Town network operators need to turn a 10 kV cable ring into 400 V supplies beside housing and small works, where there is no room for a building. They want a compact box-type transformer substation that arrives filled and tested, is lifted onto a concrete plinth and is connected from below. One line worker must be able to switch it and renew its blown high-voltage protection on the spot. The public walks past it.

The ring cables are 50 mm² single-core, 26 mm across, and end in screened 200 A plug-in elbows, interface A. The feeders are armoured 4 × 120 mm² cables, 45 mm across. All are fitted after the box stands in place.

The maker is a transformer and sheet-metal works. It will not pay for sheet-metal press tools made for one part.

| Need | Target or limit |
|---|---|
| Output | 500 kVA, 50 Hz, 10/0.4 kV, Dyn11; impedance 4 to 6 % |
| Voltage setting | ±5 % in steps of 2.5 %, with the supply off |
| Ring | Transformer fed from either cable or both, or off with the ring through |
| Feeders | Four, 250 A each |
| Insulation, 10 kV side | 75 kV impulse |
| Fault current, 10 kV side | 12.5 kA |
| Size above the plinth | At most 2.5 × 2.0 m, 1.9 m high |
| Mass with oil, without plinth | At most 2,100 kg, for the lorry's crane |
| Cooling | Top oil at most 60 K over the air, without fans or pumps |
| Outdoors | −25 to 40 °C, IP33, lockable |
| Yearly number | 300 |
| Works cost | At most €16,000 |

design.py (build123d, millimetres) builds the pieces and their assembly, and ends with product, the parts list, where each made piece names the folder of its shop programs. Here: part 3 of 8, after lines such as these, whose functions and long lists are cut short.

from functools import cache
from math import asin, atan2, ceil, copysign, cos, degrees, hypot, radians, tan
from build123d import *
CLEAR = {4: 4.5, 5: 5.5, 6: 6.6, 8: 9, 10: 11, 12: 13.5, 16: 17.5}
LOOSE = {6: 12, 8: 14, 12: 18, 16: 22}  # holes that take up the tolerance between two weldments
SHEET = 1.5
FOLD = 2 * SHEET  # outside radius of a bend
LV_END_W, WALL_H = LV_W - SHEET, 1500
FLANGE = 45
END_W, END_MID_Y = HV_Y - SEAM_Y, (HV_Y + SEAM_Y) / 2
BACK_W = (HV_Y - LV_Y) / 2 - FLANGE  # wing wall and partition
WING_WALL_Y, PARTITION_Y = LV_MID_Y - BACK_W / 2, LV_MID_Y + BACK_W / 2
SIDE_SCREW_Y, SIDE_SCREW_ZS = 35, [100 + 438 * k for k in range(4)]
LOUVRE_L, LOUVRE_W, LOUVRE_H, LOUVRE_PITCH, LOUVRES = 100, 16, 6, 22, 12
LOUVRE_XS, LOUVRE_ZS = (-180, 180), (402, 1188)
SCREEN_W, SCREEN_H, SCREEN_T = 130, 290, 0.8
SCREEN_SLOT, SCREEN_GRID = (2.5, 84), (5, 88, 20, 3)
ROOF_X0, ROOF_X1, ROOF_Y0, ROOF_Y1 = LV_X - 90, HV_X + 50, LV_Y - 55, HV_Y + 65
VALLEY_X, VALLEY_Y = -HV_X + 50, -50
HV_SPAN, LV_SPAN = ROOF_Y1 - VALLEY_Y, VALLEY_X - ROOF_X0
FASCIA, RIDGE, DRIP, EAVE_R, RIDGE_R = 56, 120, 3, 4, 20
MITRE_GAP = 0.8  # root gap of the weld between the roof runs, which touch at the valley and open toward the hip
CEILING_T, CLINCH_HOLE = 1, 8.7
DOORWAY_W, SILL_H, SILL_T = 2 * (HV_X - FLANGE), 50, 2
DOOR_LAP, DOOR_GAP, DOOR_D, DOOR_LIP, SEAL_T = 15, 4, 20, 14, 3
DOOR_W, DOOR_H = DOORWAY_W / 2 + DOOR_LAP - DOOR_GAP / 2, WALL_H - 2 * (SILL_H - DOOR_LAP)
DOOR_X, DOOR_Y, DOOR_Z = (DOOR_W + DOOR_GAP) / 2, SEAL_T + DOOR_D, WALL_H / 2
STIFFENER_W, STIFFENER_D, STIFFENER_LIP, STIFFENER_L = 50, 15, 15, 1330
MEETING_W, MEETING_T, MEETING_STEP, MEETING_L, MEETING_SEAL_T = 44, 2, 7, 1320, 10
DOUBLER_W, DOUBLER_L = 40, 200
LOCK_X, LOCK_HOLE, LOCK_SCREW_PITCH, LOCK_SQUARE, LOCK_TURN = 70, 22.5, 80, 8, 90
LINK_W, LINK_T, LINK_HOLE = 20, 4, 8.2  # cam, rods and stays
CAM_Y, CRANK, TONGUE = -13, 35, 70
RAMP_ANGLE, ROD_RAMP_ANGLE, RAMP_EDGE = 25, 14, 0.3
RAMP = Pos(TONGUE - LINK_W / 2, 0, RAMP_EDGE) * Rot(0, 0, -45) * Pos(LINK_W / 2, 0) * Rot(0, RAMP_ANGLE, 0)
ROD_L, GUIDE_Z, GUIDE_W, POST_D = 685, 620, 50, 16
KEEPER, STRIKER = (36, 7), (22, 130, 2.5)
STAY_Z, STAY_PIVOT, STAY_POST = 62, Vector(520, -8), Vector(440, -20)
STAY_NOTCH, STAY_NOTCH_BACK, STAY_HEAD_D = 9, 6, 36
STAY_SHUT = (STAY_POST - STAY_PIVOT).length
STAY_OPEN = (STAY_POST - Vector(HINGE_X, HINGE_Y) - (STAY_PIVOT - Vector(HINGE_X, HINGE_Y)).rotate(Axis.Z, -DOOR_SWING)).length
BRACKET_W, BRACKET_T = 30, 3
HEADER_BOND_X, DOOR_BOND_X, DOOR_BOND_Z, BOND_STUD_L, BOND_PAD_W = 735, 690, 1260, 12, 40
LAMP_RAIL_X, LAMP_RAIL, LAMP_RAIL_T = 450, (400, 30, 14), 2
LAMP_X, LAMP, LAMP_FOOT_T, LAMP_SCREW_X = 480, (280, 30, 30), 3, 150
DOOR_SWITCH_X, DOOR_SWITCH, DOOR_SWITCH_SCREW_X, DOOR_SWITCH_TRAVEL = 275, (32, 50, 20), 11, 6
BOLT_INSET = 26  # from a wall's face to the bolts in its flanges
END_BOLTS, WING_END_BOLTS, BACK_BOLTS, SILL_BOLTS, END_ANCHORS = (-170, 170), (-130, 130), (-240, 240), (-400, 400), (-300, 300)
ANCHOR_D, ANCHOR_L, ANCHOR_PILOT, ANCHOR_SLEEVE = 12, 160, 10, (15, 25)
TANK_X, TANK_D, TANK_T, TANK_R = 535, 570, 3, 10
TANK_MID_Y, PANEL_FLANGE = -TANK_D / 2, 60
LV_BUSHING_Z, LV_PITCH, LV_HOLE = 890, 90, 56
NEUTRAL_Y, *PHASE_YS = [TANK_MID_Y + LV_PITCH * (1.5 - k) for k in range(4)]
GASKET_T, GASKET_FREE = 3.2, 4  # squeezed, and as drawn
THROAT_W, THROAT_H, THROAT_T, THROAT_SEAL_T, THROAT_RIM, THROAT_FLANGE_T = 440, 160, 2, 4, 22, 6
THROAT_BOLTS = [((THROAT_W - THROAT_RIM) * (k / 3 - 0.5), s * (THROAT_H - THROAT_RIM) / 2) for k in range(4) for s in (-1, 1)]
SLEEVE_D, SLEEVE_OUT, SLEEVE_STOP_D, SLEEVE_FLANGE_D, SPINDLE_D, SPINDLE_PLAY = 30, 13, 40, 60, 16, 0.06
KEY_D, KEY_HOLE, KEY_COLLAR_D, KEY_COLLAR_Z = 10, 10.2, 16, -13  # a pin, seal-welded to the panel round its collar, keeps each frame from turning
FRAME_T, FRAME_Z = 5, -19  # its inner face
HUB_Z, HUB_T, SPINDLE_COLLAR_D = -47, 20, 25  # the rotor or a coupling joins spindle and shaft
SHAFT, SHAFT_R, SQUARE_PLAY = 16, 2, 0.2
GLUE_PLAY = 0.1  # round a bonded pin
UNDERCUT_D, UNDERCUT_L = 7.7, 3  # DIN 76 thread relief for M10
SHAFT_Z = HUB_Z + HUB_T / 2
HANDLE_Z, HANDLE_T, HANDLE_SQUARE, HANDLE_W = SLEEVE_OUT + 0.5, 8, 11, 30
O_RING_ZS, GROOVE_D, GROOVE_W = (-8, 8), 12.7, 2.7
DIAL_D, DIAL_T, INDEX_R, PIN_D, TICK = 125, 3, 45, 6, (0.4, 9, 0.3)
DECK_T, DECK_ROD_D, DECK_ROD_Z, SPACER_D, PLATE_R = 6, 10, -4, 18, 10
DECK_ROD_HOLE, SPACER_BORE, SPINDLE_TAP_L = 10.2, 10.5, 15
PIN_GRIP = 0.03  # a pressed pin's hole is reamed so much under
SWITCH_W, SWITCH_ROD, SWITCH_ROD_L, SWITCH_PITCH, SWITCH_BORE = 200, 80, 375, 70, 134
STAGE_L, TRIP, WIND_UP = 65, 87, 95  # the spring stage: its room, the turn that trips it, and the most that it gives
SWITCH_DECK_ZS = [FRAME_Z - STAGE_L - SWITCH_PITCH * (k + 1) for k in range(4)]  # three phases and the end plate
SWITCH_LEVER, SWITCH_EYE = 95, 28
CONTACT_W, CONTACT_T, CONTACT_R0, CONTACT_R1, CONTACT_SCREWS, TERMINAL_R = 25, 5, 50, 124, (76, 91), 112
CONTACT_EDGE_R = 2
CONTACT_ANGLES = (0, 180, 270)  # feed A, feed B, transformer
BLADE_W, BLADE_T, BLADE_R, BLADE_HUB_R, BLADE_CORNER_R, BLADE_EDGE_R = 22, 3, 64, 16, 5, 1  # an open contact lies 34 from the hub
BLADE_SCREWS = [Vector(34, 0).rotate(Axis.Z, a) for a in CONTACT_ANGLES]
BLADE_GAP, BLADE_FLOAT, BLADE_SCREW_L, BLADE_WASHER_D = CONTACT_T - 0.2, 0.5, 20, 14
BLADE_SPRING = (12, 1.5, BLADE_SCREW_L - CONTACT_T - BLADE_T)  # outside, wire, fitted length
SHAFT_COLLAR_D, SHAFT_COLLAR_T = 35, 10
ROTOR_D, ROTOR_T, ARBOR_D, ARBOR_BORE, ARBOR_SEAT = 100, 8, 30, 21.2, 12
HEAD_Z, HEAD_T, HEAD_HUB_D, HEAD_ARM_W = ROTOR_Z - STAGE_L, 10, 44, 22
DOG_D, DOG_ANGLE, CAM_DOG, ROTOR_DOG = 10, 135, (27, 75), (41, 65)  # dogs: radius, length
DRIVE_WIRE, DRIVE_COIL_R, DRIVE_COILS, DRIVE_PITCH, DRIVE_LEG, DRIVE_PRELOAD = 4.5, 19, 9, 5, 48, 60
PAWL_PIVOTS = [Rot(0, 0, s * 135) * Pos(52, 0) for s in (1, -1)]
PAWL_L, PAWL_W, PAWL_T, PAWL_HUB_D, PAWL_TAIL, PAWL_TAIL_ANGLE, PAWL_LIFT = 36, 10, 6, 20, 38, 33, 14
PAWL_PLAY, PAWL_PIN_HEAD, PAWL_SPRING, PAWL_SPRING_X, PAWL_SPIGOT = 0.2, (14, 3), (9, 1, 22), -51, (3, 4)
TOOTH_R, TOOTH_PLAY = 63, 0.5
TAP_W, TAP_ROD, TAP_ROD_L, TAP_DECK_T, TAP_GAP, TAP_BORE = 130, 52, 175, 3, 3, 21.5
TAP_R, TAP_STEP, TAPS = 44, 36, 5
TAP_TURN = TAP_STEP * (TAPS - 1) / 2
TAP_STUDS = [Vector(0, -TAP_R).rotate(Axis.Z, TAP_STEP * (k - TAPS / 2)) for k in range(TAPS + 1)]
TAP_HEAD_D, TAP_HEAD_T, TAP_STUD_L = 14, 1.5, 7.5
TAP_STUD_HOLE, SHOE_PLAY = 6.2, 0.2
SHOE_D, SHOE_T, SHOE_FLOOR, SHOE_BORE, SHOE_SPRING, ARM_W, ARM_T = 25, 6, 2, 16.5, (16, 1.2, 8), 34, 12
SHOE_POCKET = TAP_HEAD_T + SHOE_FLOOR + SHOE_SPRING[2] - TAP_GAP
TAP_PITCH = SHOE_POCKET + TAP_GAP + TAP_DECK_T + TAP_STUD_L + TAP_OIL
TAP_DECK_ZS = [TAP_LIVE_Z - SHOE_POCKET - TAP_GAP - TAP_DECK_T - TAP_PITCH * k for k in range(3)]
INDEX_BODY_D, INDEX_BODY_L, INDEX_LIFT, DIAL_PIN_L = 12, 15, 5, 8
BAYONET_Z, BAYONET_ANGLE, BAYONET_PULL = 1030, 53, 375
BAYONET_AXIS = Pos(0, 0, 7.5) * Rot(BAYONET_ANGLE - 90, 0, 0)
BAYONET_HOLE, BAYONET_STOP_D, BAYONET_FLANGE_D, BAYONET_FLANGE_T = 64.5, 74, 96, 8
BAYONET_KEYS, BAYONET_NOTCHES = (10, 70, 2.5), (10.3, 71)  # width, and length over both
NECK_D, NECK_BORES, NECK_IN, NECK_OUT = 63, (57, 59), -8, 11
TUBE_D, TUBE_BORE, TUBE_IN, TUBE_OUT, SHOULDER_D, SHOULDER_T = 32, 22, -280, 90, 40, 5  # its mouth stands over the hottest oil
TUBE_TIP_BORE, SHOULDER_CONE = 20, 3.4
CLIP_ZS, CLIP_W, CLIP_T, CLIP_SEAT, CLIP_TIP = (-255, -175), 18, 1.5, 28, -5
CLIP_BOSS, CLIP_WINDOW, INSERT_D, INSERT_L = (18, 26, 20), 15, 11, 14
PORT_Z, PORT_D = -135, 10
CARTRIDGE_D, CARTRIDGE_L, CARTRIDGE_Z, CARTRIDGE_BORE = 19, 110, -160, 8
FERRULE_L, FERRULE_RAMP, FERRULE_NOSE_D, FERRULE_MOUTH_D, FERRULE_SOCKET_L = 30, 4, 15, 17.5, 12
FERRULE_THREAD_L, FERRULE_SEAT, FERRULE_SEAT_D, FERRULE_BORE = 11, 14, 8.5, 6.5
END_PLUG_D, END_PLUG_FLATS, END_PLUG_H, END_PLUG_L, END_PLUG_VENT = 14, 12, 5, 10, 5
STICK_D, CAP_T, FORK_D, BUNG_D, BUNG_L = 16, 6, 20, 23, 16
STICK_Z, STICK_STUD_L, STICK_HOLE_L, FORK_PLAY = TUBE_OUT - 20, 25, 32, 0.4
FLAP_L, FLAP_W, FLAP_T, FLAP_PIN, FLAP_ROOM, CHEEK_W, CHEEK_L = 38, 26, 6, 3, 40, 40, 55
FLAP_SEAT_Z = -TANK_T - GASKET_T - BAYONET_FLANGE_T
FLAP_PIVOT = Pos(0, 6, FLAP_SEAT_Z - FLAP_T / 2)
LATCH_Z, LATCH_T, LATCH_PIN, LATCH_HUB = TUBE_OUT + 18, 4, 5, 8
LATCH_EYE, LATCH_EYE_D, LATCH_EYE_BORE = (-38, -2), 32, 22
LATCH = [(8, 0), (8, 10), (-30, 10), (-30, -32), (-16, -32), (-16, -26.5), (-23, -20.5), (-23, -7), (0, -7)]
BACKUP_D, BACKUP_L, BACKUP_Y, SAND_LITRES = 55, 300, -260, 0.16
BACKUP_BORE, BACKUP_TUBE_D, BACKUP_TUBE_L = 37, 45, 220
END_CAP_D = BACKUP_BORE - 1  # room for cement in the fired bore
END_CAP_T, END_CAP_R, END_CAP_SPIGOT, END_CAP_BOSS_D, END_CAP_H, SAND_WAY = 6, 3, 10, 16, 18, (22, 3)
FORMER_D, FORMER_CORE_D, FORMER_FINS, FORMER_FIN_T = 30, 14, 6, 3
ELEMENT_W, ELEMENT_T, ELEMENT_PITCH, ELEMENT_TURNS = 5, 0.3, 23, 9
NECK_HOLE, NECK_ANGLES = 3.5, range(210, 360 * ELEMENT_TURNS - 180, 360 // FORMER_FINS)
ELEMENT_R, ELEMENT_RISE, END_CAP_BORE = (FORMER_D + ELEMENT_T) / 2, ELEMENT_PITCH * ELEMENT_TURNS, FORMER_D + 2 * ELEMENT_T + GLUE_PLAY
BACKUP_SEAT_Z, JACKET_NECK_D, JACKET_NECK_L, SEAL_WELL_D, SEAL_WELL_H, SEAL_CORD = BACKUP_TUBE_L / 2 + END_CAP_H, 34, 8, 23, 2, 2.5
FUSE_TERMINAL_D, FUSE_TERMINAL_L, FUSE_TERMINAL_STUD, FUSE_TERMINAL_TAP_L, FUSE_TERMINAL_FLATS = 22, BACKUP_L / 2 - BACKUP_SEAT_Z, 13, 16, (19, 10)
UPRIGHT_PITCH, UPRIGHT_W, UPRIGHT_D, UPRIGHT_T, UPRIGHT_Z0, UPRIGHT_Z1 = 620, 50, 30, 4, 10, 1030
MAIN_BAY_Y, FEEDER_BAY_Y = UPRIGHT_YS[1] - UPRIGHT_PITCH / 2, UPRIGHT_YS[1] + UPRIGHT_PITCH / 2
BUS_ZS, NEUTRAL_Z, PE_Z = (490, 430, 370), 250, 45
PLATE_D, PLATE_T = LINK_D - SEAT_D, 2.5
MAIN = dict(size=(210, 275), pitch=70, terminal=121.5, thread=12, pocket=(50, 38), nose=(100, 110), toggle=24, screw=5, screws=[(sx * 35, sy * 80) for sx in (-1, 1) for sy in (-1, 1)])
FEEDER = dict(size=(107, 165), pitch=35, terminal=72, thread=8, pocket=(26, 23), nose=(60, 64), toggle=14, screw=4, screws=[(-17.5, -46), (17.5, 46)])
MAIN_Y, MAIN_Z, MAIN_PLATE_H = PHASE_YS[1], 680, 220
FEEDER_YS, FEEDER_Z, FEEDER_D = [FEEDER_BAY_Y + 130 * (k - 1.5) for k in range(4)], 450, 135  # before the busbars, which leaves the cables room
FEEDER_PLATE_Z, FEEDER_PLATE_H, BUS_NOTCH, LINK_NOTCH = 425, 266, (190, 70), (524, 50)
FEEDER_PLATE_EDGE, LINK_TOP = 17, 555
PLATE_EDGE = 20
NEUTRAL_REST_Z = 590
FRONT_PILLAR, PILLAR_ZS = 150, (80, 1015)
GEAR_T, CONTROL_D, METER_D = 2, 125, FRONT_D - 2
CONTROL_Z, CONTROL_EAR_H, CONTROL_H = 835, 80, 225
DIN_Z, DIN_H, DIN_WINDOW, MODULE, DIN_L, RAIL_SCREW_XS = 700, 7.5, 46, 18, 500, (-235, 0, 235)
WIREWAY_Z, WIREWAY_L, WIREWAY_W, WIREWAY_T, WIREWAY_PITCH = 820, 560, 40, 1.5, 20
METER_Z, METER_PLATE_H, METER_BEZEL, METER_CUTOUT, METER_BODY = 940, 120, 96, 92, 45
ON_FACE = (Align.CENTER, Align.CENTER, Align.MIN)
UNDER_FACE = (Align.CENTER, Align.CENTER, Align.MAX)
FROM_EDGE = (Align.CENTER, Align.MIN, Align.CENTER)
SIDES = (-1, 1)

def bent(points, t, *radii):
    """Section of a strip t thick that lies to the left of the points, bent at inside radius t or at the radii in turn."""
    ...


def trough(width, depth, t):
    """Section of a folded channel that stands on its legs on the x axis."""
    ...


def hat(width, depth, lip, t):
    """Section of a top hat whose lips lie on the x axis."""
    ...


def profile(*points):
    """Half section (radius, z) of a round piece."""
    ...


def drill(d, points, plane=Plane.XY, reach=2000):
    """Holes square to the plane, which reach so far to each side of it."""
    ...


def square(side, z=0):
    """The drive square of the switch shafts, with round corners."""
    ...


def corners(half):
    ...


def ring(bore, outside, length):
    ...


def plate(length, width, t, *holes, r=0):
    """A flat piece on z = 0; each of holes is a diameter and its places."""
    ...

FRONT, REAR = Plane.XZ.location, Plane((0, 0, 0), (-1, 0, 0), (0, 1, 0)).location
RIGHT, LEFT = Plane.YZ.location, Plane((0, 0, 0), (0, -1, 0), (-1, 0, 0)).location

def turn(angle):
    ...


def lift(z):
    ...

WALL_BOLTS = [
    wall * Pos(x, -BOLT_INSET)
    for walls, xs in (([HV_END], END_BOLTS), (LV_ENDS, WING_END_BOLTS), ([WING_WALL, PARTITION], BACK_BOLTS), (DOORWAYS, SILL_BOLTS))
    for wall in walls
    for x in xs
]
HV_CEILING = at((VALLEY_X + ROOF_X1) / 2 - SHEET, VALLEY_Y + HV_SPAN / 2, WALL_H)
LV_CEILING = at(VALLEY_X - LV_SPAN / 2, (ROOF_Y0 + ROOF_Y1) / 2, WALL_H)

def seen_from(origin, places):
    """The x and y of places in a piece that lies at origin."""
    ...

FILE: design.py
@cache
def make_switch_spindle():
    r, collar, hub = (SPINDLE_D - SPINDLE_PLAY) / 2, SPINDLE_COLLAR_D / 2, HUB_Z + HUB_T
    with BuildPart() as part:
        revolve(profile((0, hub), (collar, hub), (collar, FRAME_Z), (r, FRAME_Z), (r, HANDLE_Z), (0, HANDLE_Z)), Axis.Z)
        for z in O_RING_ZS:
            add(lift(z - GROOVE_W / 2) * ring(GROOVE_D, SPINDLE_COLLAR_D, GROOVE_W), mode=Mode.SUBTRACT)
        extrude(square(SHAFT, SHAFT_Z), HUB_T / 2)
        extrude(square(HANDLE_SQUARE, HANDLE_Z), HANDLE_T)
        drill(6, [(0, 0)], Plane.XY.offset(HANDLE_Z + HANDLE_T), 14)  # M6
    return part.part


def switch_frame(width, rod):
    return plate(width, width, FRAME_T, (SLEEVE_D + 0.2, [(0, 0)]), (DECK_ROD_HOLE, corners(rod)), (KEY_HOLE, [(0, -rod)]), r=PLATE_R)


def deck(width, rod, bore, t=DECK_T):
    return plate(width, width, t, (bore, [(0, 0)]), (DECK_ROD_HOLE, corners(rod)), r=PLATE_R)


def deck_spacer(length):
    return ring(SPACER_BORE, SPACER_D, length)


def switch_shaft(start, end):
    with BuildPart() as part:
        extrude(square(SHAFT, end), start - end)
    return part.part


def dial(angles):
    """Lies under the sleeve's nut, with an engraved tick at each position."""
    with BuildPart() as part:
        Cylinder(DIAL_D / 2, DIAL_T, align=ON_FACE)
        Hole(SLEEVE_D / 2 + 0.25)
        with Locations(*[turn(a) * Pos(0, DIAL_D / 2 - TICK[1] / 2 - 2, DIAL_T) for a in angles]):
            Box(*TICK, align=UNDER_FACE, mode=Mode.SUBTRACT)
    return part.part


def coil_spring(outside, wire, length):
    return ring(outside - 2 * wire, outside, length)


# Load switch: a T of paired blades joins feed A, feed B and the transformer, or any two of them


def make_switch_frame():
    return switch_frame(SWITCH_W, SWITCH_ROD)


@cache
def make_switch_deck():
    with BuildPart() as part:
        add(deck(SWITCH_W, SWITCH_ROD, SWITCH_BORE))
        drill(CLEAR[6], [turn(a) * Pos(r, 0) for a in CONTACT_ANGLES for r in CONTACT_SCREWS])
    return part.part


def make_switch_end_plate():
    return deck(SWITCH_W, SWITCH_ROD, SHAFT_COLLAR_D + 0.3)


def make_switch_spacer():
    return deck_spacer(SWITCH_PITCH - DECK_T)


def make_long_switch_spacer():
    return deck_spacer(HEAD_Z - SWITCH_DECK_ZS[0] - DECK_T)


def make_ring_post():
    return deck_spacer(FRAME_Z - HEAD_Z - PAWL_T)


def make_switch_shaft():
    return switch_shaft(HEAD_Z + ARBOR_SEAT - 1, SWITCH_DECK_ZS[-1] - 2)


@cache
def make_fixed_contact():
    with BuildPart() as part:
        with Locations((CONTACT_R0, 0)):
            Box(CONTACT_R1 - CONTACT_R0, CONTACT_W, CONTACT_T, align=(Align.MIN, Align.CENTER, Align.MIN))
        fillet(part.edges().filter_by(Axis.X), CONTACT_EDGE_R)  # the blades ride up these
        drill(6, [(r, 0) for r in CONTACT_SCREWS])  # M6
        drill(CLEAR[8], [(TERMINAL_R, 0)])
    return part.part


def blade_outline():
    with BuildSketch() as outline:
        Circle(BLADE_HUB_R)
        with Locations(*[turn(a) * Pos(BLADE_R / 2, 0) for a in CONTACT_ANGLES]):
            Rectangle(BLADE_R, BLADE_W)
        Polygon((0, -3 * BLADE_HUB_R), (3 * BLADE_HUB_R, 0), (-3 * BLADE_HUB_R, 0), align=None)
        fillet(outline.vertices(), BLADE_CORNER_R)
    return outline.sketch


def blade_blank(hole):
    with BuildPart() as part:
        extrude(blade_outline(), BLADE_T)
        extrude(square(SHAFT + SQUARE_PLAY), BLADE_T, mode=Mode.SUBTRACT)
        drill(hole, BLADE_SCREWS)
    return part.part


def blade(hole):
    with BuildPart() as part:
        add(blade_blank(hole))
        fillet([edge for face in part.faces().filter_by(Axis.Z) for edge in face.outer_wire().edges()], BLADE_EDGE_R)
    return part.part


@cache
def make_switch_blade():
    return blade(6)  # M6


@cache
def make_sprung_blade():
    """A spring on each arm squeezes it toward its twin; the pair floats on the shaft and finds its contacts."""
    return blade(LINK_HOLE)


def make_blade_washer():
    """Keeps an open pair of arms just under the contact's thickness apart."""
    return ring(LINK_HOLE, BLADE_WASHER_D, BLADE_GAP)


def make_blade_spring():
    return coil_spring(*BLADE_SPRING)


@cache
def square_collar(length):
    with BuildPart() as part:
        Cylinder(SHAFT_COLLAR_D / 2, length, align=ON_FACE)
        extrude(square(SHAFT + SQUARE_PLAY), length, mode=Mode.SUBTRACT)
    return part.part


def make_shaft_collar():
    return square_collar(SHAFT_COLLAR_T)


def make_switch_rotor():
    """Turns with the handle and winds the drive spring. The shaft runs in its arbor, and its slot's end forces contacts that stick."""
    with BuildPart() as part:
        Cylinder(ROTOR_D / 2, ROTOR_T, align=UNDER_FACE)
        Cylinder(ARBOR_D / 2, STAGE_L, align=UNDER_FACE)
        with BuildSketch():
            SlotArc(Edge.make_circle(CAM_DOG[0], start_angle=DOG_ANGLE - WIND_UP, end_angle=DOG_ANGLE + WIND_UP), DOG_D + 2 * SQUARE_PLAY)
            add(square(SHAFT + SQUARE_PLAY))
        extrude(amount=-STAGE_L, mode=Mode.SUBTRACT)
        drill(ARBOR_BORE, [(0, 0)], Plane.XY.offset(-STAGE_L), ARBOR_SEAT)
        drill(DOG_D - PIN_GRIP, [turn(DOG_ANGLE) * Pos(ROTOR_DOG[0], 0)])
    return part.part


def make_drive_spring():
    """Its crossed legs straddle both dogs, so that a turn either way winds it tighter."""
    knee, rise = (DOG_D + DRIVE_WIRE) / 2, DRIVE_COILS * DRIVE_PITCH
    with BuildPart() as part:
        with BuildLine() as wire:
            for k in range(DRIVE_COILS):
                Helix(DRIVE_PITCH, DRIVE_PITCH, DRIVE_COIL_R, center=(0, 0, k * DRIVE_PITCH - rise / 2))
            for s in SIDES:
                heel = Vector(DRIVE_COIL_R + knee, s * knee, s * rise / 2)
                TangentArc(heel, (DRIVE_COIL_R, 0, heel.Z), tangent=(-1, 0, 0))
                Line(heel, (DRIVE_LEG, heel.Y, heel.Z))
        with BuildSketch(Plane(wire.wire() @ 0, z_dir=wire.wire() % 0)):
            Circle(DRIVE_WIRE / 2)
        sweep(path=wire.wire())
    return part.part


def make_latch_head():
    """Carries the blades' shaft, their dog and both pawls."""
    pins = [Pos(CAM_DOG[0], 0), *PAWL_PIVOTS]
    with BuildPart() as part:
        with BuildSketch():
            Circle(HEAD_HUB_D / 2)
            for pin in pins:
                SlotCenterPoint(pin.position / 2, pin.position, HEAD_ARM_W)
            add(turn(-DOG_ANGLE) * square(SHAFT + SQUARE_PLAY), mode=Mode.SUBTRACT)
        extrude(amount=-HEAD_T)
        drill(DOG_D - PIN_GRIP, pins)
    return part.part


@cache
def make_latch_pawl():
    """Two of them straddle a tooth of the ring. The blades can't stir until the rotor's dog lifts the tail of one, with the spring
    fully wound; it then strikes the next tooth, and the other drops in behind."""
    outside, _, length = PAWL_SPRING
    with BuildPart() as part:
        with BuildSketch():
            with Locations((PAWL_SPRING_X, length / 2)):
                Rectangle(outside + 1, PAWL_W + 2, align=(Align.CENTER, Align.MIN))
                Rectangle(*PAWL_SPIGOT, align=(Align.CENTER, Align.MAX))
            with Locations(PAWL_PIVOTS[0] * turn(-PAWL_TAIL_ANGLE) * Pos(0, -PAWL_TAIL / 2)):
                SlotCenterToCenter(PAWL_TAIL, PAWL_W, rotation=90)
            with Locations(PAWL_PIVOTS[0]):
                Rectangle(PAWL_W, PAWL_L, align=(Align.CENTER, Align.MIN))
                Circle(PAWL_HUB_D / 2)
                Circle((DOG_D + PAWL_PLAY) / 2, mode=Mode.SUBTRACT)
        extrude(amount=PAWL_T / 2, both=True)
    return part.part


@cache
def make_pawl_pin():
    (head, height), r, neck = PAWL_PIN_HEAD, DOG_D / 2, PAWL_T + PAWL_PLAY
    with BuildPart() as part:
        revolve(profile((0, -HEAD_T), (r, -HEAD_T), (r, neck), (head / 2, neck), (head / 2, neck + height), (0, neck + height)), Axis.Z)
        chamfer(part.edges().sort_by(Axis.Z)[0], 0.5)
    return part.part


def make_pawl_spring():
    return coil_spring(*PAWL_SPRING)


def make_latch_ring():
    """Four teeth, one for each position, whose flanks lie square to the pawls."""
    root = hypot(PAWL_PIVOTS[0].position.length + PAWL_W / 2, PAWL_L)
    with BuildPart() as part:
        add(plate(SWITCH_W, SWITCH_W, PAWL_T, (2 * TOOTH_R, [(0, 0)]), (DECK_ROD_HOLE, corners(SWITCH_ROD)), r=PLATE_R))
        with BuildSketch():
            for angle in (0, 90):
                Rectangle(SWITCH_W, 2 * (PAWL_L + TOOTH_PLAY), rotation=angle)
            Circle(root, mode=Mode.INTERSECT)
        extrude(amount=PAWL_T, mode=Mode.SUBTRACT)
    return part.part


def make_switch_dial():
    return dial(range(0, 360, 90))


def make_switch_handle():
    """Its eye takes the hook of a hot stick."""
    with BuildPart() as part:
        with BuildSketch():
            SlotCenterPoint((0, SWITCH_LEVER / 2), (0, 0), HANDLE_W)
            with Locations((0, SWITCH_LEVER)):
                Circle(SWITCH_EYE / 2 + HANDLE_T)
                Circle(SWITCH_EYE / 2, mode=Mode.SUBTRACT)
        extrude(amount=HANDLE_T)
        extrude(square(HANDLE_SQUARE + SQUARE_PLAY), HANDLE_T, mode=Mode.SUBTRACT)
    return part.part


# Tap changer: in each phase a sprung shoe bridges two neighbouring studs


def make_tap_frame():
    return switch_frame(TAP_W, TAP_ROD)


@cache
def make_tap_deck():
    with BuildPart() as part:
        add(deck(TAP_W, TAP_ROD, TAP_BORE, TAP_DECK_T))
        drill(TAP_STUD_HOLE, TAP_STUDS)
    return part.part


def make_tap_coupling():
    """Joins the earthed spindle to the insulating shaft."""
    return square_collar(HUB_T)


def make_short_tap_spacer():
    return deck_spacer(FRAME_Z - TAP_DECK_ZS[0] - TAP_DECK_T)


def make_tap_spacer():
    return deck_spacer(TAP_PITCH - TAP_DECK_T)


def make_tap_shaft():
    return switch_shaft(SHAFT_Z, TAP_DECK_ZS[-1] - 2)


@cache
def make_tap_stud():
    """M6; its head stands proud of the deck, so that the shoe bears on metal alone."""
    under, top = TAP_DECK_T, TAP_DECK_T + TAP_HEAD_T
    with BuildPart() as part:
        revolve(profile((0, -TAP_STUD_L), (3, -TAP_STUD_L), (3, under), (TAP_HEAD_D / 2, under), (TAP_HEAD_D / 2, top), (0, top)), Axis.Z)
        chamfer([part.edges().filter_by(GeomType.CIRCLE).sort_by(Axis.Z)[k] for k in (0, -1)], 0.6)
    return part.part


@cache
def make_tap_arm():
    with BuildPart() as part:
        with BuildSketch():
            SlotCenterPoint((0, -TAP_R / 2), (0, 0), ARM_W)
        extrude(amount=ARM_T)
        extrude(square(SHAFT + SQUARE_PLAY), ARM_T, mode=Mode.SUBTRACT)
        drill(SHOE_D, [(0, -TAP_R)], reach=SHOE_T)
        drill(SHOE_BORE, [(0, -TAP_R)], reach=SHOE_POCKET)
    return part.part


@cache
def make_tap_shoe():
    """A cup round its spring, which keeps the live parts short."""
    with BuildPart() as part:
        Cylinder((SHOE_D - SHOE_PLAY) / 2, SHOE_T, align=ON_FACE)
        chamfer(part.edges().filter_by(GeomType.CIRCLE), 0.5)
        drill(SHOE_BORE, [(0, 0)], Plane.XY.offset(SHOE_T), SHOE_T - SHOE_FLOOR)
    return part.part


def make_shoe_spring():
    return coil_spring(*SHOE_SPRING)


def make_tap_dial():
    angles = [TAP_STEP * k - TAP_TURN for k in range(TAPS)]
    with BuildPart() as part:
        add(dial(angles))
        drill(PIN_D + 0.2, [Vector(0, INDEX_R).rotate(Axis.Z, a) for a in angles])
        drill(KEY_HOLE, [(0, -TAP_ROD)])
    return part.part


def make_tap_handle():
    with BuildPart() as part:
        with BuildSketch():
            SlotCenterToCenter(2 * INDEX_R, HANDLE_W, rotation=90)
        extrude(amount=HANDLE_T)
        extrude(square(HANDLE_SQUARE + SQUARE_PLAY), HANDLE_T, mode=Mode.SUBTRACT)
        drill(INDEX_BODY_D, [(0, INDEX_R)])  # M12 x 1.5
    return part.part


# Bayonet fuse holders

CLIPS = [lift(CLIP_ZS[0]), lift(CLIP_ZS[1]) * turn(180)]
CLIP_SEATS = [BAYONET_AXIS * clip * Pos(0, CLIP_SEAT) * REAR for clip in CLIPS]


@cache
def make_bayonet_contact():
    """A sprung fork that reaches through the tube's windows and grips the cartridge."""
    x = CARTRIDGE_D / 2
    with BuildPart() as part:
        extrude(bent([(-x, CLIP_TIP), (-x, CLIP_SEAT), (x, CLIP_SEAT), (x, CLIP_TIP)], CLIP_T, 2 * CLIP_T), CLIP_W / 2, both=True)
        drill(CLEAR[8], [(0, 0)], Plane.XZ)
    return part.part


@cache
def make_bayonet_neck():
    """M63 x 1.5; the nut's pull wedges its tapered bore on the resin."""
    inner, outer = (bore / 2 for bore in NECK_BORES)
    with BuildPart() as part:
        revolve(profile((inner, NECK_IN), (NECK_D / 2, NECK_IN), (NECK_D / 2, NECK_OUT), (outer, NECK_OUT)), Axis.Z)
    return part.part


@cache
def make_bayonet_housing():
    """A slanted tube through a flange, cast round its neck and two inserts. Two cheeks bridge the flap's room.
    Its shoulder bears on the panel inside the gasket, and two keys in the panel's notches set the tube's direction."""
    seat, end, fall = -TANK_T - GASKET_T, FLAP_SEAT_Z - CHEEK_L, CHEEK_L / tan(radians(BAYONET_ANGLE))
    with BuildPart() as part:
        with Locations((0, 0, seat)):
            Cylinder(BAYONET_FLANGE_D / 2, BAYONET_FLANGE_T, align=UNDER_FACE)
            Cylinder(BAYONET_STOP_D / 2, GASKET_T, align=ON_FACE)
            Cylinder(NECK_D / 2, NECK_OUT - seat, align=ON_FACE)
            with Locations((0, 0, GASKET_T)):
                Box(*BAYONET_KEYS, align=ON_FACE)
        with Locations(BAYONET_AXIS * lift(TUBE_OUT)):
            Cylinder(TUBE_D / 2, TUBE_OUT - TUBE_IN, align=UNDER_FACE)
            Cylinder(SHOULDER_D / 2, SHOULDER_T, align=UNDER_FACE)
            with Locations((0, 0, -SHOULDER_T)):  # square to the line from the latch's pin, so a pull can't turn the latch
                Cone(TUBE_D / 2, SHOULDER_D / 2, SHOULDER_CONE, align=UNDER_FACE)
        with BuildSketch(Plane.YZ):
            Polygon((12, FLAP_SEAT_Z), (-35, FLAP_SEAT_Z), (-35 - fall, end), (2 - fall, end), (12, FLAP_SEAT_Z - 8), align=None)
        extrude(amount=CHEEK_W / 2, both=True)
        with Locations((0, 0, FLAP_SEAT_Z)):
            Box(FLAP_W + 1, 4 * CHEEK_L, FLAP_ROOM, align=UNDER_FACE, mode=Mode.SUBTRACT)
        with Locations(*[BAYONET_AXIS * clip for clip in CLIPS]):
            Box(*CLIP_BOSS, align=FROM_EDGE)
            with Locations(*[(s * CLIP_BOSS[0], CLIP_TIP - 1) for s in SIDES]):
                Box(*CLIP_BOSS, align=FROM_EDGE, mode=Mode.SUBTRACT)
            with Locations((0, CLIP_TIP - 1)):
                Box(TUBE_D, CLIP_WINDOW, CLIP_BOSS[2], align=FROM_EDGE, mode=Mode.SUBTRACT)
        with Locations(BAYONET_AXIS * lift(TUBE_IN)):
            Cone(TUBE_TIP_BORE / 2, TUBE_BORE / 2, TUBE_OUT - TUBE_IN, align=ON_FACE, mode=Mode.SUBTRACT)
        drill(PORT_D, [(0, 0)], Plane(BAYONET_AXIS * lift(PORT_Z) * RIGHT), TUBE_D)  # lets the arc's gas out
        drill(FLAP_PIN + GLUE_PLAY, [(0, 0)], Plane(FLAP_PIVOT * RIGHT), CHEEK_W / 2)
        add(make_bayonet_neck(), mode=Mode.SUBTRACT)
        with Locations(*CLIP_SEATS):
            Cylinder(INSERT_D / 2, INSERT_L, align=UNDER_FACE, mode=Mode.SUBTRACT)
    return part.part

@cache
def make_bayonet_flap():
    """Rides on the carrier, and drops over the bore when that is drawn."""
    with BuildPart() as part:
        with BuildSketch():
            SlotCenterPoint((-FLAP_L / 2, 0), (0, 0), FLAP_T)
            Circle(FLAP_PIN / 2 + 0.1, mode=Mode.SUBTRACT)
        extrude(amount=FLAP_W / 2, both=True)
    return part.part


def make_bayonet_gasket():
    return ring(BAYONET_STOP_D, BAYONET_FLANGE_D, GASKET_FREE)


@cache
def make_fuse_carrier():
    """The stick; the head and the cartridge's stud screw into its ends."""
    with BuildPart() as part:
        with Locations((0, 0, CARTRIDGE_Z)):
            Cylinder(STICK_D / 2, STICK_Z - CARTRIDGE_Z, align=ON_FACE)
        for z in (CARTRIDGE_Z, STICK_Z):
            drill(10, [(0, 0)], Plane.XY.offset(z), STICK_HOLE_L)  # M10
    return part.part


@cache
def make_carrier_head():
    """M10 stud, the bung's seat, the cap and the fork for the latch."""
    tip, cap, top = STICK_Z - STICK_STUD_L, TUBE_OUT + CAP_T, LATCH_Z + LATCH_HUB
    with BuildPart() as part:
        plug = [(0, tip), (5, tip), (5, STICK_Z), (STICK_D / 2, STICK_Z), (STICK_D / 2, TUBE_OUT)]
        revolve(profile(*plug, (SHOULDER_D / 2, TUBE_OUT), (SHOULDER_D / 2, cap), (FORK_D / 2, cap), (FORK_D / 2, top), (0, top)), Axis.Z)
        add(lift(STICK_Z - UNDERCUT_L) * ring(UNDERCUT_D, STICK_D, UNDERCUT_L), mode=Mode.SUBTRACT)
        chamfer(part.edges().sort_by(Axis.Z)[0], 1)
        with Locations((0, 0, LATCH_Z)):
            Box(LATCH_T + FORK_PLAY, SHOULDER_D, 2 * LATCH_HUB, mode=Mode.SUBTRACT)
        drill(LATCH_PIN - PIN_GRIP, [(0, LATCH_Z)], Plane.YZ)
    return part.part


def make_fuse_bung():
    return ring(STICK_D, BUNG_D, BUNG_L)


@cache
def make_fuse_latch():
    """Eye down, it hooks under the tube's shoulder; eye out, it pulls the carrier."""
    with BuildPart() as part:
        with BuildSketch():
            Polygon(*LATCH, align=None)
            Circle(LATCH_HUB - 0.5)
            with Locations(LATCH_EYE):
                Circle(LATCH_EYE_D / 2)
                Circle(LATCH_EYE_BORE / 2, mode=Mode.SUBTRACT)
            Circle(LATCH_PIN / 2 + 0.1, mode=Mode.SUBTRACT)
        extrude(amount=LATCH_T / 2, both=True)
    return part.part


@cache
def make_cartridge_tube():
    return ring(CARTRIDGE_BORE, STICK_D, CARTRIDGE_L - 2 * (FERRULE_L - FERRULE_SOCKET_L))


@cache
def make_cartridge_ferrule():
    """The holder's fork grips its outside; the stud or plug in its M10 bears on an end of the link."""
    r = CARTRIDGE_D / 2
    with BuildPart() as part:
        revolve(profile((0, 0), (FERRULE_NOSE_D / 2, 0), (r, FERRULE_RAMP), (r, FERRULE_L - FERRULE_RAMP), (FERRULE_MOUTH_D / 2, FERRULE_L), (0, FERRULE_L)), Axis.Z)
        for d, depth in ((10, FERRULE_THREAD_L), (FERRULE_SEAT_D, FERRULE_SEAT), (FERRULE_BORE, FERRULE_L)):
            drill(d, [(0, 0)], reach=depth)
        drill(STICK_D + GLUE_PLAY, [(0, 0)], Plane.XY.offset(FERRULE_L), FERRULE_SOCKET_L)
    return part.part


def screwed_end(length):
    """An M10 stud under z = 0, with its relief."""
    with BuildPart() as part:
        revolve(profile((0, -length), (5, -length), (5, -UNDERCUT_L), (UNDERCUT_D / 2, -UNDERCUT_L), (UNDERCUT_D / 2, 0), (0, 0)), Axis.Z)
        chamfer(part.edges().sort_by(Axis.Z)[0], 1)
    return part.part


def spanner_flats(across, length, top):
    with Locations(*[(s * across, 0, top) for s in SIDES]):
        Box(across, across, length, align=UNDER_FACE, mode=Mode.SUBTRACT)


@cache
def make_cartridge_plug():
    """M10; the arc's gas leaves by its bore."""
    with BuildPart() as part:
        Cylinder(END_PLUG_D / 2, END_PLUG_H, align=ON_FACE)
        add(screwed_end(END_PLUG_L))
        drill(END_PLUG_VENT, [(0, 0)])
        spanner_flats(END_PLUG_FLATS, END_PLUG_H, END_PLUG_H)
    return part.part


# Backup fuses, 15.5 kV 125 A 50 kA: two necked silver ribbons in sand, sealed against the oil


@cache
def make_backup_tube():
    return ring(BACKUP_BORE, BACKUP_TUBE_D, BACKUP_TUBE_L)


@cache
def make_element_former():
    with BuildPart() as part:
        with BuildSketch():
            Circle(FORMER_CORE_D / 2)
            with PolarLocations(FORMER_D / 2, FORMER_FINS):
                Rectangle(FORMER_D, FORMER_FIN_T)
            Circle(FORMER_D / 2, mode=Mode.INTERSECT)
        extrude(amount=BACKUP_TUBE_L / 2, both=True)
    return part.part


@cache
def make_fuse_element():
    """Between each two fins of the former a hole leaves a pair of necks, which melt together and put their arcs in series."""
    with BuildPart() as part:
        with BuildLine() as middle:
            Helix(ELEMENT_PITCH, ELEMENT_RISE, ELEMENT_R, center=(0, 0, -ELEMENT_RISE / 2))
        with BuildSketch(Plane(middle.wire() @ 0, (1, 0, 0), (0, 1, 0))):
            Rectangle(ELEMENT_T, ELEMENT_W)
        sweep(path=middle.wire(), is_frenet=True)
        with Locations(*[turn(a) * Pos(ELEMENT_R, 0, ELEMENT_PITCH * a / 360 - ELEMENT_RISE / 2) * RIGHT for a in NECK_ANGLES]):
            Cylinder(NECK_HOLE / 2, ELEMENT_W, mode=Mode.SUBTRACT)
    return part.part


def end_cap_crown():
    """What stands out of the tube, whose end is z = 0; its live edge is round."""
    with BuildPart() as part:
        Cylinder(BACKUP_TUBE_D / 2, END_CAP_T, align=ON_FACE)
        fillet(part.edges().sort_by(Axis.Z)[-1], END_CAP_R)
        Cylinder(END_CAP_BOSS_D / 2, END_CAP_H, align=ON_FACE)
    return part.part


@cache
def make_backup_end_cap():
    """The ribbons are sweated into its tinned bore; the sand is poured through its M10, and runs round the former's core."""
    with BuildPart() as part:
        add(end_cap_crown())
        add(lift(-END_CAP_SPIGOT) * ring(END_CAP_BORE, END_CAP_D, END_CAP_SPIGOT))
        drill(SAND_WAY[0], [(0, 0)], reach=SAND_WAY[1])
        drill(10, [(0, 0)])
    return part.part


@cache
def make_backup_jacket():
    r, neck, tube, end, top = BACKUP_D / 2, JACKET_NECK_D / 2, BACKUP_TUBE_D / 2, BACKUP_TUBE_L / 2, BACKUP_SEAT_Z + JACKET_NECK_L
    with BuildPart() as part:
        revolve(profile((tube, 0), (r, 0), (r, end + END_CAP_T), (neck, BACKUP_SEAT_Z), (neck, top), (0, top), (0, end), (tube, end)), Axis.Z)
        add(lift(BACKUP_TUBE_L / 2) * end_cap_crown(), mode=Mode.SUBTRACT)
        drill(SEAL_WELL_D, [(0, 0)], Plane.XY.offset(top), JACKET_NECK_L)
        mirror(about=Plane.XY)
    return part.part


@cache
def make_backup_terminal():
    """Its M10 stud draws it down on the seal until it bottoms on the end cap; the lead bolts to its M8."""
    r, neck = FUSE_TERMINAL_D / 2, END_CAP_BOSS_D / 2
    with BuildPart() as part:
        revolve(profile((0, 0), (neck, 0), (neck, SEAL_WELL_H), (r, SEAL_WELL_H), (r, FUSE_TERMINAL_L), (0, FUSE_TERMINAL_L)), Axis.Z)
        add(screwed_end(FUSE_TERMINAL_STUD))
        drill(8, [(0, 0)], Plane.XY.offset(FUSE_TERMINAL_L), FUSE_TERMINAL_TAP_L)
        spanner_flats(*FUSE_TERMINAL_FLATS, FUSE_TERMINAL_L)
    return part.part


# Cabinets


def wall_section(height, t=SHEET):
    return Plane.YZ * bent([(-FLANGE, 0), (0, 0), (0, height), (-FLANGE, height)], t)


def drill_flanges(xs):
    """For the bolts into the base and into the roof."""
    for z, thread in ((0, 8), (WALL_H, 6)):
        drill(LOOSE[thread], [(x, -BOLT_INSET) for x in xs], Plane.XY.offset(z), FOLD)


def press_louvres(xs):
    """Hoods on a wall's outer face, open downward."""
    rows = [z + LOUVRE_PITCH * (k - (LOUVRES - 1) / 2) for z in LOUVRE_ZS for k in range(LOUVRES)]
    for y, mode in ((0, Mode.ADD), (-SHEET, Mode.SUBTRACT)):
        with Locations(*[(x, y, z) for x in xs for z in rows]):
            Wedge(LOUVRE_L, LOUVRE_H, LOUVRE_W, LOUVRE_H, 0, LOUVRE_L - LOUVRE_H, 0, align=FROM_EDGE, mode=mode)


def make_hv_end_wall():
    """Its flanges stop short of the tank panel's, to which it is screwed."""
    x = END_W / 2
    with BuildPart() as part:
        extrude(Plane.XY.offset(FOLD) * bent([(x, 0), (-x, 0), (-x, -FLANGE)], SHEET), WALL_H - 2 * FOLD)
        extrude(Pos(FOLD - x, 0) * wall_section(WALL_H), END_W - FOLD - PANEL_FLANGE)
        drill(CLEAR[8], [(END_MID_Y - SIDE_SCREW_Y, z) for z in SIDE_SCREW_ZS], Plane.XZ)
        drill_flanges(END_BOLTS)
        drill(LOOSE[ANCHOR_D], [(a, -BOLT_INSET) for a in END_ANCHORS], reach=FOLD)
        press_louvres(LOUVRE_XS)
    return part.part


@cache
def make_lv_end_wall():
    with BuildPart() as part:
        extrude(Pos(0, -FLANGE, FOLD) * trough(LV_END_W, FLANGE, SHEET), WALL_H - 2 * FOLD)
        extrude(wall_section(WALL_H), LV_END_W / 2 - FOLD, both=True)
        drill_flanges(WING_END_BOLTS)
        drill(LOOSE[ANCHOR_D], [(0, -BOLT_INSET)], reach=FOLD)
        press_louvres([0])
    return part.part


def back_wall(side):
    """On that side its face runs on to the corner, over the end wall's return."""
    lap = FLANGE - FOLD
    with BuildPart() as part:
        extrude(wall_section(WALL_H), BACK_W / 2, both=True)
        with Locations((side * (BACK_W + lap) / 2, -SHEET, WALL_H / 2)):
            Box(lap, SHEET, WALL_H - 2 * FOLD, align=FROM_EDGE)
        drill_flanges(BACK_BOLTS)
    return part.part


def make_wing_wall():
    with BuildPart() as part:
        add(back_wall(1))
        mouth = Pos(WING_WALL_Y - TANK_MID_Y, 0, LV_BUSHING_Z) * FRONT  # of the throat
        with Locations(mouth):
            Box(THROAT_W - 2 * THROAT_RIM, THROAT_H - 2 * THROAT_RIM, 2 * FOLD, mode=Mode.SUBTRACT)
        drill(LOOSE[6], THROAT_BOLTS, Plane(mouth), FOLD)
    return part.part


def make_partition():
    with BuildPart() as part:
        add(back_wall(-1))
        drill(CLEAR[8], [(PARTITION_Y - SIDE_SCREW_Y, z) for z in SIDE_SCREW_ZS], Plane.XZ)
    return part.part


@cache
def make_louvre_screen():
    with BuildPart() as part:
        with BuildSketch():
            Rectangle(SCREEN_W, SCREEN_H)
            with GridLocations(*SCREEN_GRID):
                Rectangle(*SCREEN_SLOT, mode=Mode.SUBTRACT)
        extrude(amount=SCREEN_T)
    return part.part


def make_door_jamb():
    with BuildPart() as part:
        extrude(bent([(FLANGE, 0), (0, 0), (0, -FLANGE)], SHEET), WALL_H)
    return part.part


@cache
def make_door_rail():
    """Sill or, turned over, header; its end tabs lap the walls, and the lock rods enter its slots."""
    x, top = DOORWAY_W / 2 + FLANGE - SHEET, SILL_H + FLANGE
    with BuildPart() as part:
        extrude(wall_section(SILL_H, SILL_T), DOORWAY_W / 2, both=True)
        extrude(Plane.XZ.offset(2 * FOLD) * bent([(-x, top), (-x, SILL_H - SILL_T), (x, SILL_H - SILL_T), (x, top)], SILL_T), FLANGE - 2 * FOLD)
        drill(LOOSE[8], [(b, -BOLT_INSET) for b in SILL_BOLTS], reach=FOLD)
        with Locations(*[(s * LOCK_X, CAM_Y - KEEPER[1] / 2 + 0.5, SILL_H) for s in SIDES]):
            Box(*KEEPER, 2 * FOLD, mode=Mode.SUBTRACT)
    return part.part


def roof_run(span, length, hip, hand):
    """A gabled run along x from the valley; the mitre runs back by hip to the far eave, on the side hand."""
    with BuildPart() as part:
        section = bent([(span / 2, 0), (span / 2, FASCIA), (0, RIDGE), (-span / 2, FASCIA), (-span / 2, 0)], SHEET, EAVE_R, RIDGE_R)
        extrude(Plane.YZ.offset(-hip) * Pos(hand * span / 2, 0) * section, length + hip)
        with BuildSketch():
            eave = EAVE_R + SHEET
            mitre = [(0, 0), (0, eave), (-eave, eave), (eave - hip, span - eave), (eave - hip, span)]
            Polygon(*[(x + MITRE_GAP / 2 * (y > eave), hand * y) for x, y in mitre], (length, hand * span), (length, 0), align=None)
        extrude(amount=RIDGE, mode=Mode.INTERSECT)
    return part.part


def make_hv_roof():
    return roof_run(HV_SPAN, ROOF_X1 - VALLEY_X, LV_SPAN, 1)


def make_lv_roof():
    return roof_run(LV_SPAN, VALLEY_Y - ROOF_Y0, HV_SPAN, -1)


def gable(span):
    pitch = atan2(RIDGE - FASCIA, span / 2)
    x, top = span / 2 - SHEET, RIDGE - SHEET / cos(pitch)
    with BuildPart() as part:
        with BuildSketch() as outline:
            Polygon((-x, 0), (x, 0), (x, top - x * tan(pitch)), (0, top), (-x, top - x * tan(pitch)), align=None)
            fillet(outline.vertices().sort_by(Axis.Y)[-1], RIDGE_R)
            fillet(outline.vertices().group_by(Axis.Y)[1], EAVE_R)
        extrude(amount=SHEET)
    return part.part


def make_hv_gable():
    return gable(HV_SPAN)


def make_lv_gable():
    return gable(LV_SPAN)


def make_hv_ceiling():
    return plate(ROOF_X1 - VALLEY_X, HV_SPAN - 2 * SHEET, CEILING_T, (CLINCH_HOLE, seen_from(HV_CEILING, WALL_BOLTS)))


def make_lv_ceiling():
    return plate(LV_SPAN - 2 * SHEET, ROOF_Y1 - ROOF_Y0 - 2 * SHEET, CEILING_T, (CLINCH_HOLE, seen_from(LV_CEILING, WALL_BOLTS)))


# Doors


@cache
def make_plain_door():
    """A tray that bears on the seal with its upright lips and the edges of its ends."""
    x = DOOR_W / 2
    with BuildPart() as part:
        plan = [(x - DOOR_LIP, -DOOR_D), (x, -DOOR_D), (x, 0), (-x, 0), (-x, -DOOR_D), (DOOR_LIP - x, -DOOR_D)]
        extrude(bent(plan, SHEET), DOOR_H / 2 - FOLD, both=True)
        extrude(Plane.YZ * Pos(-DOOR_D, 0) * turn(-90) * trough(DOOR_H, DOOR_D, SHEET), x - FOLD, both=True)
    return part.part


LOCK_SCREWS = [(0, s * LOCK_SCREW_PITCH / 2) for s in SIDES]


@cache
def make_lock_door():
    with BuildPart() as part:
        add(make_plain_door())
        seat = Plane(Pos(LOCK_X - DOOR_X, 0) * FRONT)
        drill(LOCK_HOLE, [(0, 0)], seat)
        drill(CLEAR[5], LOCK_SCREWS, seat)
    return part.part


@cache
def make_door_stiffener():
    with BuildPart() as part:
        extrude(hat(STIFFENER_W, STIFFENER_D, STIFFENER_LIP, CEILING_T), STIFFENER_L / 2, both=True)
    return part.part


@cache
def make_meeting_strip():
    """On the plain door: it carries the middle seal and the striker."""
    x = MEETING_W / 2
    with BuildPart() as part:
        extrude(bent([(x, -MEETING_STEP), (-DOOR_GAP, -MEETING_STEP), (-DOOR_GAP - MEETING_STEP, 0), (-x, 0)], MEETING_T), MEETING_L / 2, both=True)
    return part.part


@cache
def make_lock_striker():
    """Behind the meeting strip; the lock's tongue rides up on it."""
    return plate(*STRIKER)


@cache
def make_lock_cam():
    with BuildPart() as part:
        with BuildSketch():
            SlotCenterToCenter(2 * CRANK, LINK_W, rotation=90)
            SlotCenterPoint(((TONGUE - LINK_W / 2) / 2, 0), (0, 0), LINK_W)
            Circle(LINK_W - 2)
            Rectangle(LOCK_SQUARE + SQUARE_PLAY, LOCK_SQUARE + SQUARE_PLAY, mode=Mode.SUBTRACT)
        extrude(amount=LINK_T)
        split(bisect_by=Plane(RAMP), keep=Keep.BOTTOM)  # the tongue's ramp draws the door onto its seals
        drill(6, [(0, s * CRANK) for s in SIDES])  # M6
    return part.part


@cache
def make_lock_rod():
    """Its eye goes on the cam, and its slot on the guide's screw."""
    near, far = GUIDE_Z - CRANK, hypot(GUIDE_Z, CRANK)
    with BuildPart() as part:
        with BuildSketch():
            SlotCenterPoint(((ROD_L - LINK_W / 2) / 2, 0), (0, 0), LINK_W)
            Circle(LINK_HOLE / 2, mode=Mode.SUBTRACT)
            SlotCenterPoint(((near + far) / 2, 0), (far, 0), LINK_HOLE, mode=Mode.SUBTRACT)
        extrude(amount=LINK_T)
        split(bisect_by=Plane(Pos(ROD_L, 0, LINK_T - RAMP_EDGE) * Rot(0, -ROD_RAMP_ANGLE, 0)))  # leads into the rail's slot
    return part.part


@cache
def make_door_stay():
    """The round end of its slot stops the door. Pushed aside just short of that, it hooks on the post and holds the door open."""
    with BuildPart() as part:
        with BuildSketch():
            SlotCenterPoint((STAY_OPEN / 2, 0), (0, 0), LINK_W)
            with Locations((STAY_OPEN - STAY_NOTCH_BACK, STAY_NOTCH / 2)):
                Circle(STAY_HEAD_D / 2)
                SlotCenterToCenter(STAY_NOTCH, LINK_HOLE, rotation=90, mode=Mode.SUBTRACT)
            Circle(LINK_HOLE / 2, mode=Mode.SUBTRACT)
            SlotCenterPoint(((STAY_SHUT - 2 + STAY_OPEN) / 2, 0), (STAY_OPEN, 0), LINK_HOLE, mode=Mode.SUBTRACT)
        extrude(amount=LINK_T)
    return part.part


@cache
def make_rod_guide():
    with BuildPart() as part:
        extrude(Plane.XZ * hat(GUIDE_W, DOOR_Y - SHEET - CAM_Y, LINK_W, BRACKET_T), BRACKET_W / 2, both=True)
        Hole(3)  # M6
    return part.part


def make_stay_post():
    return ring(6, POST_D, STAY_Z - SILL_H - BRACKET_T)  # M6


@cache
def make_sill_knee():
    """Takes the pull of the door stay from its post into the corner of the doorway."""
    corner = DOORWAY_W / 2 + FLANGE - SHEET - SILL_T - STAY_POST.X
    with BuildPart() as part:
        extrude(Plane.XZ * bent([(-POST_D, 0), (corner, 0), (corner, FLANGE)], BRACKET_T), BRACKET_W / 2, both=True)
    return part.part


@cache
def make_hinge_doubler():
    """Inside the corner behind the lowest hinge, which takes the thrust of the door stay."""
    with BuildPart() as part:
        extrude(bent([(DOUBLER_W, 0), (0, 0), (0, -DOUBLER_W)], SILL_T), DOUBLER_L / 2, both=True)
    return part.part


@cache
def make_stay_bracket():
    skin = DOOR_Y - SHEET - STAY_PIVOT.Y
    with BuildPart() as part:
        extrude(Plane.YZ * bent([(-LINK_W / 2, -BRACKET_T), (skin, -BRACKET_T), (skin, BRACKET_W)], BRACKET_T), BRACKET_W / 2, both=True)
        Hole(3)  # M6
    return part.part


@cache
def make_bond_pad():
    """Keeps the earth stud's weld from showing through the door's skin."""
    return plate(BOND_PAD_W, BOND_PAD_W, BRACKET_T)


def make_lamp_rail():
    """Under the LV header; it carries the lamp and its door switch."""
    length, width, depth = LAMP_RAIL
    seats = ((LAMP_X, LAMP_SCREW_X), (DOOR_SWITCH_X, DOOR_SWITCH_SCREW_X))
    with BuildPart() as part:
        extrude(Plane.YZ * trough(width, depth, LAMP_RAIL_T), length / 2, both=True)
        drill(4, [(LAMP_RAIL_X - x + s * half, 0) for x, half in seats for s in SIDES])  # M4
    return part.part


# LV switchboard


def plate_bolts(height, edge=PLATE_EDGE):
    return [(sx * UPRIGHT_PITCH / 2, sy * (height / 2 - edge)) for sx in SIDES for sy in SIDES]


FEEDER_BOLTS = plate_bolts(FEEDER_PLATE_H, FEEDER_PLATE_EDGE)


@cache
def make_upright():
    bays = (MAIN_Z, MAIN_PLATE_H), (CONTROL_Z, CONTROL_EAR_H), (METER_Z, METER_PLATE_H)
    plates = [z + y for z, height in bays for _, y in plate_bolts(height)[:2]] + [FEEDER_PLATE_Z + y for _, y in FEEDER_BOLTS[:2]]
    with BuildPart() as part:
        extrude(Plane.XZ.offset(-UPRIGHT_Z1) * trough(UPRIGHT_W, UPRIGHT_D, UPRIGHT_T), UPRIGHT_Z1 - UPRIGHT_Z0)
        drill(8, [(0, z) for z in (PE_Z, NEUTRAL_Z, *BUS_ZS, *PILLAR_ZS, *plates)])  # M8
    return part.part


def bay_plate(height, depth, t, edge=PLATE_EDGE):
    """Bridges two uprights, with its face at that depth."""
    with BuildPart() as part:
        extrude(Plane.XZ * hat(UPRIGHT_PITCH - UPRIGHT_W, depth - UPRIGHT_D, UPRIGHT_W - 5, t), height / 2, both=True)
        drill(CLEAR[8], plate_bolts(height, edge))
    return part.part


def make_main_plate():
    """Brings the breaker's terminals level with the droppers."""
    with BuildPart() as part:
        add(bay_plate(MAIN_PLATE_H, PLATE_D, PLATE_T))
        drill(MAIN["screw"], [(MAIN_BAY_Y - MAIN_Y + x, y) for x, y in MAIN["screws"]])  # M5
        drill(CLEAR[8], [(MAIN_BAY_Y - NEUTRAL_Y, NEUTRAL_REST_Z - MAIN_Z)])
    return part.part


def make_feeder_plate():
    """Straddles the busbars on four legs; the links come over its top edge."""
    with BuildPart() as part:
        add(bay_plate(FEEDER_PLATE_H, FEEDER_D, PLATE_T, FEEDER_PLATE_EDGE))
        with Locations((0, BUS_ZS[1] - FEEDER_PLATE_Z)):
            Box(2 * UPRIGHT_PITCH, *BUS_NOTCH, align=ON_FACE, mode=Mode.SUBTRACT)
        with Locations((0, (FEEDER_PLATE_H - LINK_NOTCH[1]) / 2)):
            Box(*LINK_NOTCH, FEEDER_D, align=ON_FACE, mode=Mode.SUBTRACT)
        drill(FEEDER["screw"], [(FEEDER_BAY_Y - y + dx, FEEDER_Z - FEEDER_PLATE_Z + dy) for y in FEEDER_YS for dx, dy in FEEDER["screws"]])  # M4
    return part.part


def make_control_plate():
    """Hangs by two ears, clear of the main plate on the middle upright."""
    clear = 3 * GEAR_T
    with BuildPart() as part:
        section = hat(UPRIGHT_PITCH - UPRIGHT_W, CONTROL_D - UPRIGHT_D, UPRIGHT_W - 5, GEAR_T)
        extrude(Plane.XZ.offset(-CONTROL_EAR_H / 2) * section, CONTROL_H)
        with Locations((0, -(CONTROL_EAR_H + CONTROL_H) / 2, clear)):
            Box(2 * UPRIGHT_PITCH, CONTROL_H, 2 * clear, align=UNDER_FACE, mode=Mode.SUBTRACT)
        drill(CLEAR[8], plate_bolts(CONTROL_EAR_H))
        drill(4, [(x, z - CONTROL_Z) for x in RAIL_SCREW_XS for z in (DIN_Z, WIREWAY_Z)])  # M4
    return part.part


def make_meter_plate():
    with BuildPart() as part:
        add(bay_plate(METER_PLATE_H, METER_D, GEAR_T))
        with Locations(*[(FEEDER_BAY_Y - y, 0) for y in FEEDER_YS]):  # cutout 92
            Box(METER_CUTOUT, METER_CUTOUT, METER_D, align=ON_FACE, mode=Mode.SUBTRACT)
    return part.part
